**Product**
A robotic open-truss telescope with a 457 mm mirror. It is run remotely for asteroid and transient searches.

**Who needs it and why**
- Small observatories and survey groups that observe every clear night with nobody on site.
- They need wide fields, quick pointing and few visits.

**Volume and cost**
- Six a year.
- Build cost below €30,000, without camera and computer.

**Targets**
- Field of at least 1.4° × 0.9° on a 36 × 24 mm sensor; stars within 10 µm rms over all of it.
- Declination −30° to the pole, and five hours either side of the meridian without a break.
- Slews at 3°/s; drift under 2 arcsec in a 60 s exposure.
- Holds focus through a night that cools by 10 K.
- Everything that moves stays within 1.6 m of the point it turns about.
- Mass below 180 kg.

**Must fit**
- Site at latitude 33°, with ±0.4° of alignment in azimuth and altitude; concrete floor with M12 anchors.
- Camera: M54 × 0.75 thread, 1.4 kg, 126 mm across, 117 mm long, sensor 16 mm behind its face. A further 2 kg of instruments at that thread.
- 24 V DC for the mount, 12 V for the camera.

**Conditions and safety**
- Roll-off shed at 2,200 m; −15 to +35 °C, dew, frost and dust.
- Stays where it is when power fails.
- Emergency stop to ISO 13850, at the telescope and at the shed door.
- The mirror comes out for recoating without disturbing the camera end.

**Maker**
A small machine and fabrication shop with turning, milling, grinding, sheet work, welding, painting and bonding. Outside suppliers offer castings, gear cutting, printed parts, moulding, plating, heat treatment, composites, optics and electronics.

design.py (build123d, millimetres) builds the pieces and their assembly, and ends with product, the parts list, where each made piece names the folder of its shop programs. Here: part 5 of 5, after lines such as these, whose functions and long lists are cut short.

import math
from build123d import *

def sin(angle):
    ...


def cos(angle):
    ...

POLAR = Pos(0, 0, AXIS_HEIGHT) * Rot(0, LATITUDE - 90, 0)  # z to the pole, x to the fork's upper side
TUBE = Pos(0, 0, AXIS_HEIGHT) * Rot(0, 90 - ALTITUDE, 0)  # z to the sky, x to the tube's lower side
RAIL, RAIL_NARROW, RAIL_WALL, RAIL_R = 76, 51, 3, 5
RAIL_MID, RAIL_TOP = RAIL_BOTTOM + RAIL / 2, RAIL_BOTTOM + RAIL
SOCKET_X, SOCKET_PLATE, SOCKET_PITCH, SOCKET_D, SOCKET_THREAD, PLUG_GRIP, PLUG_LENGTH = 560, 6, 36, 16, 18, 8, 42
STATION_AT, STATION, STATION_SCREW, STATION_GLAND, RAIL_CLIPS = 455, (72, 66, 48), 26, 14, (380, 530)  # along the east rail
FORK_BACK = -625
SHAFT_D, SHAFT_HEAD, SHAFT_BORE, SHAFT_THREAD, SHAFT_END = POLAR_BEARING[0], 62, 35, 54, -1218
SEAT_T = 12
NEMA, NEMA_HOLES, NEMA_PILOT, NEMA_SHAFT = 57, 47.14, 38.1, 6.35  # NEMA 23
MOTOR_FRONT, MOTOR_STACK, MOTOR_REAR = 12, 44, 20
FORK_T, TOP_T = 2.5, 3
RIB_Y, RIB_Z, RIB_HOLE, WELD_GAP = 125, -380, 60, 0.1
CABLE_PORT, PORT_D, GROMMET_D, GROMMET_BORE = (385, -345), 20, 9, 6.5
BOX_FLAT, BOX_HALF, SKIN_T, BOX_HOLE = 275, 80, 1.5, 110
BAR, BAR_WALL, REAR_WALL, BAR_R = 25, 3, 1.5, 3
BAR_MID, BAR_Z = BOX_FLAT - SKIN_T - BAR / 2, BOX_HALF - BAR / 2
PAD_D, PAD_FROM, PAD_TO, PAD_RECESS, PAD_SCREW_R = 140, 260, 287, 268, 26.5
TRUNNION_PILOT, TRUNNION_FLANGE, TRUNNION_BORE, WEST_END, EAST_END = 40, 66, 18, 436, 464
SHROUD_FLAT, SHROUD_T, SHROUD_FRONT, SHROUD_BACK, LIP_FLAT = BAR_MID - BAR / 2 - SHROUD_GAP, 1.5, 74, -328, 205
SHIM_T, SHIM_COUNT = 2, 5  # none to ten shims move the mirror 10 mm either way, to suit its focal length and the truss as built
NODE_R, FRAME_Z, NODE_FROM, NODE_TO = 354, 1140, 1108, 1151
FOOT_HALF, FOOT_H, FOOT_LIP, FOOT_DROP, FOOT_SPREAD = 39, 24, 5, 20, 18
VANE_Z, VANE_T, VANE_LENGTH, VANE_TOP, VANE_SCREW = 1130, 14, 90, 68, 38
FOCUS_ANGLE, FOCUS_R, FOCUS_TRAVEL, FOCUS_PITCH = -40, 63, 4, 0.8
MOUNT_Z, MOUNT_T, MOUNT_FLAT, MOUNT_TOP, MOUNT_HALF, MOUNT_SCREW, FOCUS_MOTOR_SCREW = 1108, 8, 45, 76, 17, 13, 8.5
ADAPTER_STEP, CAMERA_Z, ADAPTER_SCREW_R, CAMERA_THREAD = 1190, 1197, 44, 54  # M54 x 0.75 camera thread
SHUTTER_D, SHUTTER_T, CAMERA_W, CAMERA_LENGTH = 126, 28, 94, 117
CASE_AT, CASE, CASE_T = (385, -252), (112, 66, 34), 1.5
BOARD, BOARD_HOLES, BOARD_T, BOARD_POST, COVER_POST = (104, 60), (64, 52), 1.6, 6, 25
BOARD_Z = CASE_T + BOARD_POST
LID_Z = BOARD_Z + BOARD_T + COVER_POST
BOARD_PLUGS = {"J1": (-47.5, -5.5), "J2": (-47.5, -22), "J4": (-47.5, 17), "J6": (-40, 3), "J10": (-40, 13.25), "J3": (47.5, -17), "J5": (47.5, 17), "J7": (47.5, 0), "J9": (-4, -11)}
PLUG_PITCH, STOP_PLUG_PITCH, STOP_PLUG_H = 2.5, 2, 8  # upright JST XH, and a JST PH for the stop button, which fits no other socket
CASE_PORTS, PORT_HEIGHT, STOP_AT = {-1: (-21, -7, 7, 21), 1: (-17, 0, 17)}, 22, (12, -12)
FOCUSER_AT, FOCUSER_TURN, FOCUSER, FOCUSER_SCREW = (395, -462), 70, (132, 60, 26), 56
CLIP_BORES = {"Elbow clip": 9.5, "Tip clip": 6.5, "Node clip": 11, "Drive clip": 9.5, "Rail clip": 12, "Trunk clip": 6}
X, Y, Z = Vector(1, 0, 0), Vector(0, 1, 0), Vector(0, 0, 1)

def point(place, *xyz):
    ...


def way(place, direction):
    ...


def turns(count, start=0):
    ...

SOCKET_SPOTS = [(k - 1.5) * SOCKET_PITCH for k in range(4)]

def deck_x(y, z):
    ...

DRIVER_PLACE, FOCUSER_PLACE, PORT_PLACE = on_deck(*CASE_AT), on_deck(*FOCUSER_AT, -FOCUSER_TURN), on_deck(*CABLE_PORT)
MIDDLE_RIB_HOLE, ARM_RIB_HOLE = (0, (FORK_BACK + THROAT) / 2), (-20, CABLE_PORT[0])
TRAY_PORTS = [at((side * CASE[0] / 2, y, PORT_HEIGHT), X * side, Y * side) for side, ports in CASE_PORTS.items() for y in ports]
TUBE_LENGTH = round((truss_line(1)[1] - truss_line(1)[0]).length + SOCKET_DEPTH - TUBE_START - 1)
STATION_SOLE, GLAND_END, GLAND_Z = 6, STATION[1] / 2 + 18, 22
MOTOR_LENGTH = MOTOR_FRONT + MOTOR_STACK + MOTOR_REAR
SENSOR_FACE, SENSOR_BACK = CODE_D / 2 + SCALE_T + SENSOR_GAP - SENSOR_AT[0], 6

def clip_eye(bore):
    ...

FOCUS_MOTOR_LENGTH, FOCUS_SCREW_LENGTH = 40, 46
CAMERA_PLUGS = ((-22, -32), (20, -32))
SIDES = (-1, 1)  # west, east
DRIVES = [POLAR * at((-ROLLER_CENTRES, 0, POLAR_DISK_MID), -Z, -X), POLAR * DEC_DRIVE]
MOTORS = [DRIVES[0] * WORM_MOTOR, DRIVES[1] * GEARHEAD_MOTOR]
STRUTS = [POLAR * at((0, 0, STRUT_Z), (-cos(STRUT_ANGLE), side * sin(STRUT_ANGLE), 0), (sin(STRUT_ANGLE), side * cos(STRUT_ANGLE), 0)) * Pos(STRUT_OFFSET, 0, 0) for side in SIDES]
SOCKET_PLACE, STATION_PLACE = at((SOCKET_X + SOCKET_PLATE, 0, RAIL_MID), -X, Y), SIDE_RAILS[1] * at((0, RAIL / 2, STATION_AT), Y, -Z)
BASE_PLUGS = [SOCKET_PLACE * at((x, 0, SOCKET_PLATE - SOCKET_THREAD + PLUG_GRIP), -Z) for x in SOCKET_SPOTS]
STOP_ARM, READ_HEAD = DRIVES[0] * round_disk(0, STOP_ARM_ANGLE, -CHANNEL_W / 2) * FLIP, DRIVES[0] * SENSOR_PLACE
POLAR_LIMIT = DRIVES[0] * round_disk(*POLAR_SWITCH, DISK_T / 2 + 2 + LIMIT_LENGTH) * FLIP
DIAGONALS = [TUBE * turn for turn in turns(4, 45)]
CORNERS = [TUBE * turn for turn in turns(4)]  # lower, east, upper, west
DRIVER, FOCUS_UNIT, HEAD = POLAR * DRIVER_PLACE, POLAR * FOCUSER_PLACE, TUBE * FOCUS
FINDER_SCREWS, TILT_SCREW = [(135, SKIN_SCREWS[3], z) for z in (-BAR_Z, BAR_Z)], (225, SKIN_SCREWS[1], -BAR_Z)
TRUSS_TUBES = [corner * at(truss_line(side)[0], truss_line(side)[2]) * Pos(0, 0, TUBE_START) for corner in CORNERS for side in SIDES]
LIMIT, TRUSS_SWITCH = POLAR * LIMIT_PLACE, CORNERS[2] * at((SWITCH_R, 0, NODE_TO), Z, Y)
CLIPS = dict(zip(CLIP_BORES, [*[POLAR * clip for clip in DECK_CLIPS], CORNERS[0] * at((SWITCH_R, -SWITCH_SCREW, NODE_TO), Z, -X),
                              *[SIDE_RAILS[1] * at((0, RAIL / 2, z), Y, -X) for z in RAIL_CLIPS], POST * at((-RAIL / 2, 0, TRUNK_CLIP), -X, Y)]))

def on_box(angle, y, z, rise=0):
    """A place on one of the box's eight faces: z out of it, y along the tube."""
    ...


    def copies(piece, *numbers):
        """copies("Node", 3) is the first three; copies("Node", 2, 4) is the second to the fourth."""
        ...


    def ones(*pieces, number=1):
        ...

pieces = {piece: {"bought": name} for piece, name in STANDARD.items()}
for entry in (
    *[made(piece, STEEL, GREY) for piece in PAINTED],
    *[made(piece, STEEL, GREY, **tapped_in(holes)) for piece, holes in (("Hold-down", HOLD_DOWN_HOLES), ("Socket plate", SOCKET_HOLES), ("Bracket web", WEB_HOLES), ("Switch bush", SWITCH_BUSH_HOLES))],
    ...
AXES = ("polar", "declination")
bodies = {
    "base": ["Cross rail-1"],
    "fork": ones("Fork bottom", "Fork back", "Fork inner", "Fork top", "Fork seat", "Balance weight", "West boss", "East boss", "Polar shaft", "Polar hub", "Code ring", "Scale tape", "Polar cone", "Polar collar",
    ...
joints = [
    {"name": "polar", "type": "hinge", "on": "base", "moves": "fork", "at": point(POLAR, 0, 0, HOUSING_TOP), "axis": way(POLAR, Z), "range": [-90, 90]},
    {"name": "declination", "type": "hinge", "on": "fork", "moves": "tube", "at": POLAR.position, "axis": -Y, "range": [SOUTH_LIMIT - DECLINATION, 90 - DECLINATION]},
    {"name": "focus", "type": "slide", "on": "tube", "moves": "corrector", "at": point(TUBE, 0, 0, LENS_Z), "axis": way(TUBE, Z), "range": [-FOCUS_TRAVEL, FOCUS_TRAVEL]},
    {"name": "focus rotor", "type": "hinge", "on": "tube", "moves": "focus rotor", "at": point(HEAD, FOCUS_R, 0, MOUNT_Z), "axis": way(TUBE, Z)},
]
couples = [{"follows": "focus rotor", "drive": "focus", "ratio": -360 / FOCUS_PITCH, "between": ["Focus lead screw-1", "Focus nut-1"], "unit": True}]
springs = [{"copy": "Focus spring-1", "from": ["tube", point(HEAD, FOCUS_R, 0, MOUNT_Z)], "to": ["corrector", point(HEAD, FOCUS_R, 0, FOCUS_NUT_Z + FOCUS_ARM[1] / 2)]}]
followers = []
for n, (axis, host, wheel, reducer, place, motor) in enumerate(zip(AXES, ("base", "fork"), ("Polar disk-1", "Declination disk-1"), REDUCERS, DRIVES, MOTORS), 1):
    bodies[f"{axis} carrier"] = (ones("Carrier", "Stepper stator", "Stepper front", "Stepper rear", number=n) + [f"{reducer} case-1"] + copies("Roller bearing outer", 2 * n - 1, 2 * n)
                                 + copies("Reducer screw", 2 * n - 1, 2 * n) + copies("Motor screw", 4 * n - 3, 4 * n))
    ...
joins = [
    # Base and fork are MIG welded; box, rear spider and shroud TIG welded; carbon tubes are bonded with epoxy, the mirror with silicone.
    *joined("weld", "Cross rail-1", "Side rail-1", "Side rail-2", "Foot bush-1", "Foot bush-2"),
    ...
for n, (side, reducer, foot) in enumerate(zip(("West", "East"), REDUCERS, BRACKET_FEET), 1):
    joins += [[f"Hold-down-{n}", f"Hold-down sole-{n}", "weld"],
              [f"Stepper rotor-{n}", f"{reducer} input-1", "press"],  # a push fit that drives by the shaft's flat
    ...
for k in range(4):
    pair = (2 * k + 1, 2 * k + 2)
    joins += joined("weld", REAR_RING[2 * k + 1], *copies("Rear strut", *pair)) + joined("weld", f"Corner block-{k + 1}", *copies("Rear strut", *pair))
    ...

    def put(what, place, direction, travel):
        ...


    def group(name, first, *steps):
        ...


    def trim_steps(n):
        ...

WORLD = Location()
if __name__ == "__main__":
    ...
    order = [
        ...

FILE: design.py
        group("head", "Barrel-1", put("@corrector", TUBE, Z, 110), put("@focuser", HEAD, X, 30), put(copies("Arm screw", 2) + copies("Mount screw", 2), HEAD, X, 45), put("Baffle-1", TUBE, -Z, 20),
              put("Camera adapter-1", TUBE, Z, 15), put(copies("Adapter screw", 4), TUBE, Z, 40),
              *[step for k, place in enumerate(CORNERS) for step in (put(f"@vane {k + 1}", place, X, 30), put(copies("Vane screw", 2 * k + 1, 2 * k + 2), place, X, 30))]),
        put("@head", TUBE, Z, 260), put(copies("Tension nut", 4), TUBE, Z, 40),
        *[put(f"{piece}-{n}", place, X, 90) for n, place in enumerate(CORNERS, 1) for piece in ("Tension washer", "Tension screw")],
        put("Camera-1", TUBE, Z, 20), put(ones("Guard switch", "Node clip"), TUBE, Z, 20), put(copies("Switch screw", 2) + ["Clip screw-3"], TUBE, Z, 25),
        # The mirror goes in and comes out by the back, carried by the rear arms, with the truss and its leads in place.
        group("rear spider", "Back plate-1", put(copies("Rear arm", 4), TUBE, Z, 20), put(copies("Arm sleeve", 4), TUBE, Z, 30)),
        group("lip", "Shroud lip-1", *[put(f"Tab nut-{n}", place, -X, 10) for n, place in enumerate(CORNERS, 1)]),
        group("mirror", "Mirror cup-1", put(copies("Trim stud", 2), TUBE, -Z, 40), put("Primary mirror-1", TUBE, Z, 30), *[put(f"Safety screw-{n}", TUBE * turn, X, 30) for n, turn in enumerate(turns(3, 15), 1)]),
        group("rear cell", "@rear spider", put(copies("Collimation bolt", 4), TUBE, -Z, 60), put(copies("Collimation nut", 4), TUBE, Z, 35), put(copies("Collimation nut", 5, 8), TUBE, Z, 35),
              *[put(shim, TUBE, Z, 40) for shim in copies("Mirror shim", SHIM_COUNT)], put("@lip", TUBE, Z, 40), put("@mirror", TUBE, Z, 110), put(copies("Cup screw", 4), TUBE, -Z, 50)),
        put("@rear cell", TUBE, -Z, 90), *[put(f"Tab screw-{n}", place, X, 15) for n, place in enumerate(CORNERS, 1)], *trim_steps(2),
        put(ones("Elbow clip", "Tip clip"), DRIVER, Z, 15), put(copies("Clip screw", 2), DRIVER, Z, 15), put("Deck grommet-1", DRIVER, Z, 15),
        # The leads are laid through the hatches after painting, and get their plugs once they are through.
        group("trim hatch", "Trim hatch-1", put(copies("Trim bolt", 2), POLAR, -X, 70), *trim_steps(1)), put("@trim hatch", POLAR, -X, 70), put(copies("Hatch", 2), POLAR, -X, 15), put(copies("Hatch screw", 12), POLAR, -X, 15),
        put("Driver tray-1", DRIVER, Z, 15), put(copies("Board post", 4), DRIVER, Z, 45), put("Driver board-1", DRIVER, Z, 35), put(copies("Cover post", 4), DRIVER, Z, 35),
        put(copies("Tray grommet", len(TRAY_PORTS)), DRIVER, Z, 25),
        group("cover", "Driver cover-1", put("Stop button-1", DRIVER, Z, 25), put("Stop button nut-1", DRIVER, -Z, 40)),
        put("@cover", DRIVER, Z, 40), put(copies("Cover screw", 4), DRIVER, Z, 15), put("Focus controller-1", DRIVER, Z, 20), put(copies("Controller screw", 2), DRIVER, Z, 40),
    ]

    # ------------------------------------------------------------ cables
    # The computer and the power packs stand on the floor and plug into the four sockets in the base. Each pack has its own fuse and its own poles; the base is earthed at its screw.
    #   socket 4: 24 V 3 A, RS-232 and the stop loop -> stop station -> trunk through the polar shaft -> driver board J1 -> fuse -> relay K1 -> all three drives; a converter gives 5 V 0.5 A
    #       stop loop, in series with the relay's coil: button on the driver (J9), station on the base, and a button at the shed's door on two poles of socket 4.
    #       The relay holds itself: once it has dropped it stays off until the controller, which senses the motors' supply, is told to arm it again.
    #       polar stepper, set to 1 A: module A1, J2, white lead from the east elbow; declination stepper, set to 1 A: module A2, J3
    #       focus controller 24 V 0.5 A: J10; focus motor 0.3 A: from that controller, through trunnion and truss
    #       polar read head 5 V, 1.4 arcsec a count: J4, red lead beside the white one; declination encoder 5 V, its index set to the equator: J5
    #       guard loop: polar limit switch, J4 by way of the read head; declination limit switch, J6; tilt and truss switch, J7, through the east trunnion. All are in series, and an open one
    #       disables both modules, until the controller holds the guard line low to back off. It reads each of the three sections.
    #       The polar one is a Hall switch on three cores, at the loop's grounded end: 5 V 5 mA from J4.1, ground J4.6, open collector J4.7.
    #       J9 is the only JST PH and J10 the only plug of three poles, so no switch fits on a supply; J6 and J7 are alike, but both lie in the guard loop and work either way.
    #   socket 3: RS-232 -> black lead to the east elbow -> focus controller
    #   socket 2: 12 V 5 A -> camera with its cooler and fan. Socket 1: USB -> camera. Both leads hang from the lowest corner of the truss.
    # Every lead that moves is clamped to the base before its plug. Where leads hang or lie on the floor, between two clips, they are listed on the base
    def cable(d, finish, *stations):
        """A station is (body, point, direction); without a direction it heads from the one before to the one after."""
        def heading(k):
            before, here, after = (stations[k + step][1] for step in (-1, 0, 1))
            return (here - before).normalized() + (after - here).normalized()

        return {"d": d, "finish": finish, "through": [[body, spot, (given[0] if given else heading(k)).normalized()] for k, (body, spot, *given) in enumerate(stations)]}

    def run(body, place, *spots):
        """Stations in one frame: (x, y, z) or (x, y, z, direction)."""
        return [(body, point(place, *spot[:3]), *[way(place, heading) for heading in spot[3:]]) for spot in spots]

    def backward(stations):
        return [(body, spot, *[-heading for heading in given]) for body, spot, *given in stations[::-1]]

    def along_deck(*spots, height=3):
        return run("fork", POLAR, *[(deck_x(y, z) + height, y, z) for y, z in spots])

    def in_clip(body, clip, heading, across=0.0, lift=0.0):
        y, z = clip_eye(CLIP_BORES[clip])
        return run(body, CLIPS[clip], *[(6 * step * heading, y + across, z + lift, X * heading) for step in SIDES])

    def from_plug(n):
        return run("base", BASE_PLUGS[n - 1], (0, 0, PLUG_LENGTH, Z), (0, 0, PLUG_LENGTH + 15, Z))

    def from_gland(side):
        return run("base", STATION_PLACE, *[(side * STATION_GLAND, GLAND_END + out, GLAND_Z, Y) for out in (0, 12)])

    def to_socket(n):
        """From the floor on the east side through the clip on the rail to a socket."""
        seat, lane = ((2.3, -2.6), (-2.9, 0), (2.3, 2.6))[n - 1], 8 * (2 - n)
        return (run("base", WORLD, (725 + lane, 250, 40), (735 + lane / 2, 165, RAIL_TOP + 8)) + in_clip("base", "Rail clip", 1, *seat)
                + run("base", WORLD, (688 + lane, SOCKET_SPOTS[n - 1] + 32, RAIL_MID + 22)) + backward(from_plug(n)))

    def on_floor(centre, quarters, radius):
        """Spare cable in loose laps, enough for the whole sweep of both axes."""
        return run("base", Pos(*centre), *[((radius - 2 * k) * cos(90 * k), (radius - 2 * k) * sin(90 * k), 3.5, (-sin(90 * k), cos(90 * k), 0)) for k in range(quarters + 1)])

    def hanging(lane):
        """From the east elbow down to a lap on the floor."""
        return run("base", WORLD, (450 + lane, 445, 450), (520 + lane, 365, 230)) + on_floor(ELBOW_SPARE, 3, 90 + lane)

    def from_board(plug, port):
        """From the top of a plug on the driver board straight out through the tray."""
        x = BOARD_PLUGS[plug][0]
        out = X * math.copysign(1, x)
        return run("fork", DRIVER, (x, port, PORT_HEIGHT, out), (out.X * (CASE[0] / 2 + 2), port, PORT_HEIGHT, out))

    def stop_lead(side):
        """Its slack lies under the cover, which lifts 80 mm before the plug has to be drawn."""
        (x, y), pole, z = BOARD_PLUGS["J9"], side * STOP_PLUG_PITCH / 2, LID_Z - 4 + side
        return cable(1.5, "red plastic", *run("fork", DRIVER, (STOP_AT[0] - 6.8, STOP_AT[1] + pole, LID_Z - 10, -X), (-12, -19, z), (-28, -6, z), (-18, 10, z), (0, 8, z), (x, y + pole + 5, z - 3),
                                              (x, y + pole, BOARD_Z + BOARD_T + STOP_PLUG_H, -Z)))

    def from_controller(side, y):
        return run("fork", FOCUS_UNIT, (side * (FOCUSER[0] / 2 + 10), y, 13, X * side))

    def to_motor(n):
        socket = (NEMA / 2 + 5, 0, MOTOR_REAR / 2 - MOTOR_LENGTH)
        return run(f"{AXES[n - 1]} carrier", MOTORS[n - 1], (socket[0] + 15, *socket[1:], -X), (*socket, -X))

    def inside_fork(x, y):
        """From the middle rib along the east arm and up through the deck."""
        return (run("fork", POLAR, (x, RIB_Y, MIDDLE_RIB_HOLE[1], Y), (x - 25, y - 115, -505), (-40, y - 10, RIB_Z - 45), (ARM_RIB_HOLE[0] + 10, y, RIB_Z, (0.7, 0, 0.7)))
                + run("fork", POLAR * PORT_PLACE, (-1, CABLE_PORT[0] - y, -TOP_T / 2, (0.55, 0, 0.83))))

    def from_elbow(lane, across):
        """Through the clip, over the east elbow, down to the floor, through the clip on the rail and across the base."""
        return (in_clip("fork", "Elbow clip", 1, across) + run("fork", POLAR, (deck_x(0, -400), 470 + lane, -396 + lane), (10, 486 + lane, -425 + lane)) + hanging(lane)
                + run("base", WORLD, (590 + lane, 310, 40), (602 + lane / 2, 228, RAIL_TOP + 8)) + in_clip("base", "Drive clip", 1, across)
                + run("base", WORLD, (545 + lane, 122, RAIL_TOP + 4), (490 + lane, 40, 25), (505 + lane, -65, 35), (570 + lane, -115, RAIL_TOP + 12)))

    def coil(radius, lift):
        """Two laps of spare cable, hung on the west strut."""
        return run("base", STRUTS[0], *[(RAIL_NARROW / 2 + lift + 1.5 * k, radius * sin(90 * k), COIL_AT - radius * cos(90 * k), (0, cos(90 * k), sin(90 * k))) for k in range(-1, 9)])

    def into_box(lane):
        """Under the gearhead, round the tip and in through the hollow east trunnion."""
        return (along_deck((383 + lane, -140)) + in_clip("fork", "Tip clip", -1, 0.8 * lane) + run("fork", POLAR, (50, 405, -66 - lane), (42, 450, -58 - lane), (22, 505, -35 - lane), (6, 512, -6 + lane), (0, 490, lane, -Y))
                + run("tube", TUBE, (0, EAST_END, lane, -Y), (0, PAD_RECESS - 3, lane, -Y)))

    def in_wall(*spots):
        """Between shroud and skin; a spot is (angle about the tube, z)."""
        return [("tube", point(TUBE * Rot(0, 0, angle), (SHROUD_FLAT + 5) / cos((angle + 22.5) % 45 - 22.5), 0, z)) for angle, z in spots]

    def up_truss(k, side):
        """Through a foot bar, a truss tube and its node."""
        return (run("tube", DIAGONALS[k], (BAR_MID, side * FOOT_SPREAD, BOX_HALF - BAR - 4, Z))
                + run("tube", TRUSS_TUBES[2 * k + (side > 0)], *[(0, 0, z, Z) for z in (0, TUBE_LENGTH, TUBE_LENGTH + 32)]))

    def camera_lead(d, plug, lane, socket):
        (x, y), top = CAMERA_PLUGS[plug], CAMERA_Z + CAMERA_LENGTH + 20
        return cable(d, "black rubber", *run("tube", TUBE, (x, y, top, Z), ((x + 68) / 2, y + lane / 2, top + (68 - x) / 2, X), (68, y + lane, top, -Z), (78, lane - 6, CAMERA_Z + 10),
                                             (130, lane, VANE_Z + 36), (220, lane - 6, VANE_Z + 25), (290, lane - 15, VANE_Z + 27)),
                     *in_clip("tube", "Node clip", -1, -math.copysign(CLIP_BORES["Node clip"] - d - 0.2, lane) / 2), *run("tube", TUBE, (385, lane - 18, NODE_TO), (410, lane - 10, NODE_FROM - 10)),
                     *run("base", WORLD, (1060 + lane, 50 + lane, 800), (925 + lane, 95 + lane, 400), (860 + 2 * lane, 290, 130)), *on_floor(CAMERA_SPARE, 6, 140 + 3 * lane), *to_socket(socket))

    COIL_AT, CAMERA_SPARE, ELBOW_SPARE = 310, (760, 560, 0), (450, 440, 0)
    (POLAR_PORT, TRUNK_PORT, SHARED_PORT, HEAD_PORT), (DEC_PORT, GUARD_PORT, ENCODER_PORT) = CASE_PORTS.values()
    TILT_PLACE = on_box(*TILT_SCREW)
    cables = [
        cable(6, "grey rubber", *from_plug(4), *run("base", WORLD, (655, 35, 70), (635, 5, 105), (590, 30, 115), (585, 65, 113)), *backward(from_gland(1))),
        cable(6, "grey rubber", *from_gland(-1), *run("base", WORLD, (640, 45, 118), (720, 35, 150)), *run("base", POLAR, (-135, 44, -1075)), *in_clip("base", "Trunk clip", -1),
              *run("base", POLAR, (-115, 38, -1210), (-75, 20, -1272), (-18, 3, -1270), (0, 0, SHAFT_END - 15, Z)),
              *run("fork", POLAR, (0, 0, FORK_BACK + SEAT_T, Z)), *inside_fork(0, CABLE_PORT[0] + 1.5), *backward(from_board("J1", TRUNK_PORT))),
        cable(5, "#d8d8d4 plastic", *from_board("J2", POLAR_PORT), *along_deck((406, -350), height=14), *along_deck((409, -378), height=6), *from_elbow(6, 2.1), *run("base", WORLD, (640, -150, 130)), *coil(108, 5),
              *run("base", WORLD, (490, -158, 335)), *to_motor(1)),
        cable(4, "#b8452c plastic", *from_board("J4", HEAD_PORT), *along_deck((364, -350), height=12), *along_deck((385, -380)), *from_elbow(0, -2.6), *run("base", WORLD, (625, -160, 130)), *coil(100, 4),
              *run("base", WORLD, (470, -150, 335), (405, -40, 325), (412, 40, 360)), *run("base", READ_HEAD, (SENSOR_BACK + 20, 2, 9, -X), (SENSOR_BACK, 2, 9, -X))),
        cable(3, "white plastic", *run("base", READ_HEAD, (SENSOR_BACK, -3, 5, X)), *run("base", DRIVES[0], (50, 76, -26), (80, 74, -16), (82, 70, 18), (40, 62, 48), (-20, 66, 66), (-40, 73, 65)),
              *run("base", POLAR_LIMIT, (0, 0, 0, Z))),
        cable(5, "grey rubber", *from_board("J3", DEC_PORT), *run("fork", POLAR, (72, 418, -180, Y), (80, 455, -204), (108, 472, -212)), *to_motor(2)),
        cable(4, "grey rubber", *from_board("J5", ENCODER_PORT), *along_deck((368, -145), (372, -85)), *run("fork", POLAR, (48, 405, -52), (20, 425, -24, (-0.64, 0, 0.77)))),
        cable(3, "black rubber", *from_board("J10", SHARED_PORT + 1.6), *along_deck((368, -345), height=22), *run("fork", POLAR, (68, 335, -400), (70, 290, -435), (74, 288, -488)), *backward(from_controller(-1, -14))),
        cable(3, "white plastic", *run("fork", LIMIT, (0, 0, 0, -Z)), *run("fork", POLAR, (-18, -345, -97), (-46, -350, -118), (-52, -360, -300), (-30, -CABLE_PORT[0], RIB_Z, -Z), (-40, -360, -440), (-15, -260, -510),
                                                                                (12, -RIB_Y, MIDDLE_RIB_HOLE[1], Y), (25, 0, MIDDLE_RIB_HOLE[1] + 15)),
              *inside_fork(12, CABLE_PORT[0] - 4), *backward(from_board("J6", SHARED_PORT - 1.6))),
        cable(3, "white plastic", *from_board("J7", GUARD_PORT), *into_box(2), *in_wall((94, 2), (112.5, 0), (135, 0), (157.5, 0), (180, 0), (202.5, 0), (216, -5)),
              *run("tube", TILT_PLACE, (10, 58, 4), (6, 42, 14), (6, 27, 12, -Y))),
        cable(3, "white plastic", *run("tube", TILT_PLACE, (-6, 27, 12, Y), (-2, 45, 14), (6, 68, 0), (11, 92, -13)), *up_truss(2, -1),
              *run("tube", TRUSS_SWITCH, (15, -15, 20), (22, -4, 12), (11, 0, 5, -X))),
        cable(5, "black rubber", *from_controller(1, -14), *run("fork", POLAR, (50, 498, -450)), *hanging(13), *run("base", WORLD, (620, 330, 8)), *to_socket(3)),
        cable(3, "black rubber", *from_controller(-1, 14), *run("fork", POLAR, (70, 300, -466), (64, 306, -438)), *along_deck((335, -390), (344, -300), (346, -200)), *into_box(-2),
              *in_wall((86, -2), (67.5, 0), (50, 10)), *up_truss(0, -1),
              *run("tube", TUBE, (338, 15, NODE_TO + 20), (295, 13, VANE_Z + 16), (230, 9, VANE_Z), (140, 0, VANE_Z), (100, -16, VANE_Z + 8), (88, -32, VANE_Z + 36)),
              *run("tube", HEAD, (FOCUS_R + 8, 4, MOUNT_Z + MOUNT_T + FOCUS_MOTOR_LENGTH + 18), (FOCUS_R, 0, MOUNT_Z + MOUNT_T + FOCUS_MOTOR_LENGTH, -Z))),
        *[stop_lead(side) for side in SIDES],
        camera_lead(6, 1, -4, 2),
        camera_lead(4.5, 0, 4, 1),
    ]
    product = {
        "name": "Robotic truss telescope, 457 mm",
        "yearly": 6,
        "pieces": pieces,
        "bodies": bodies,
        "joins": joins,
        "joints": joints,
        "couples": couples,
        "followers": followers,
        "springs": springs,
        # A microstep is 0.27 arcsec. The rollers slip before the motors stall: rated is their grip under dew (friction 0.2), peak when dry (0.3).
        # The polar encoder closes the tracking loop at the axis, past the worm's errors and the roller's creep.
        "drives": [{"joint": "polar", "by": ["Stepper stator-1", "Stepper rotor-1"], "rated": 26, "peak": 40, "speed": 3},
                   {"joint": "declination", "by": ["Stepper stator-2", "Stepper rotor-2"], "rated": 26, "peak": 40, "speed": 3},
                   {"joint": "focus", "by": ["Focus motor-1", "Focus lead screw-1"], "rated": 60, "peak": 90, "speed": 1}],
        "tools": [{"on": "Camera adapter-1", "at": point(TUBE, 0, 0, CAMERA_Z), "payload_kg": 2}],
        "cables": cables,
        "order": order,
        "show": [{"move": {"declination": 55, "polar": -50}, "seconds": 2}, {"move": {"focus": 3}, "seconds": 0.6}, {"move": {"focus": -2}, "seconds": 0.6},
                 {"move": {"polar": 55, "declination": 85}, "seconds": 2.4}, {"move": {"polar": 0, "declination": 0, "focus": 0}, "seconds": 1.8}],
        "carries": [{"on": ["Camera adapter-1"], "newtons": 40}],
        "spec": {"grams": 155000,
                 "volts": 24, "loads": [{"joint": axis, "newton_metres": 40} for axis in AXES]},
    }
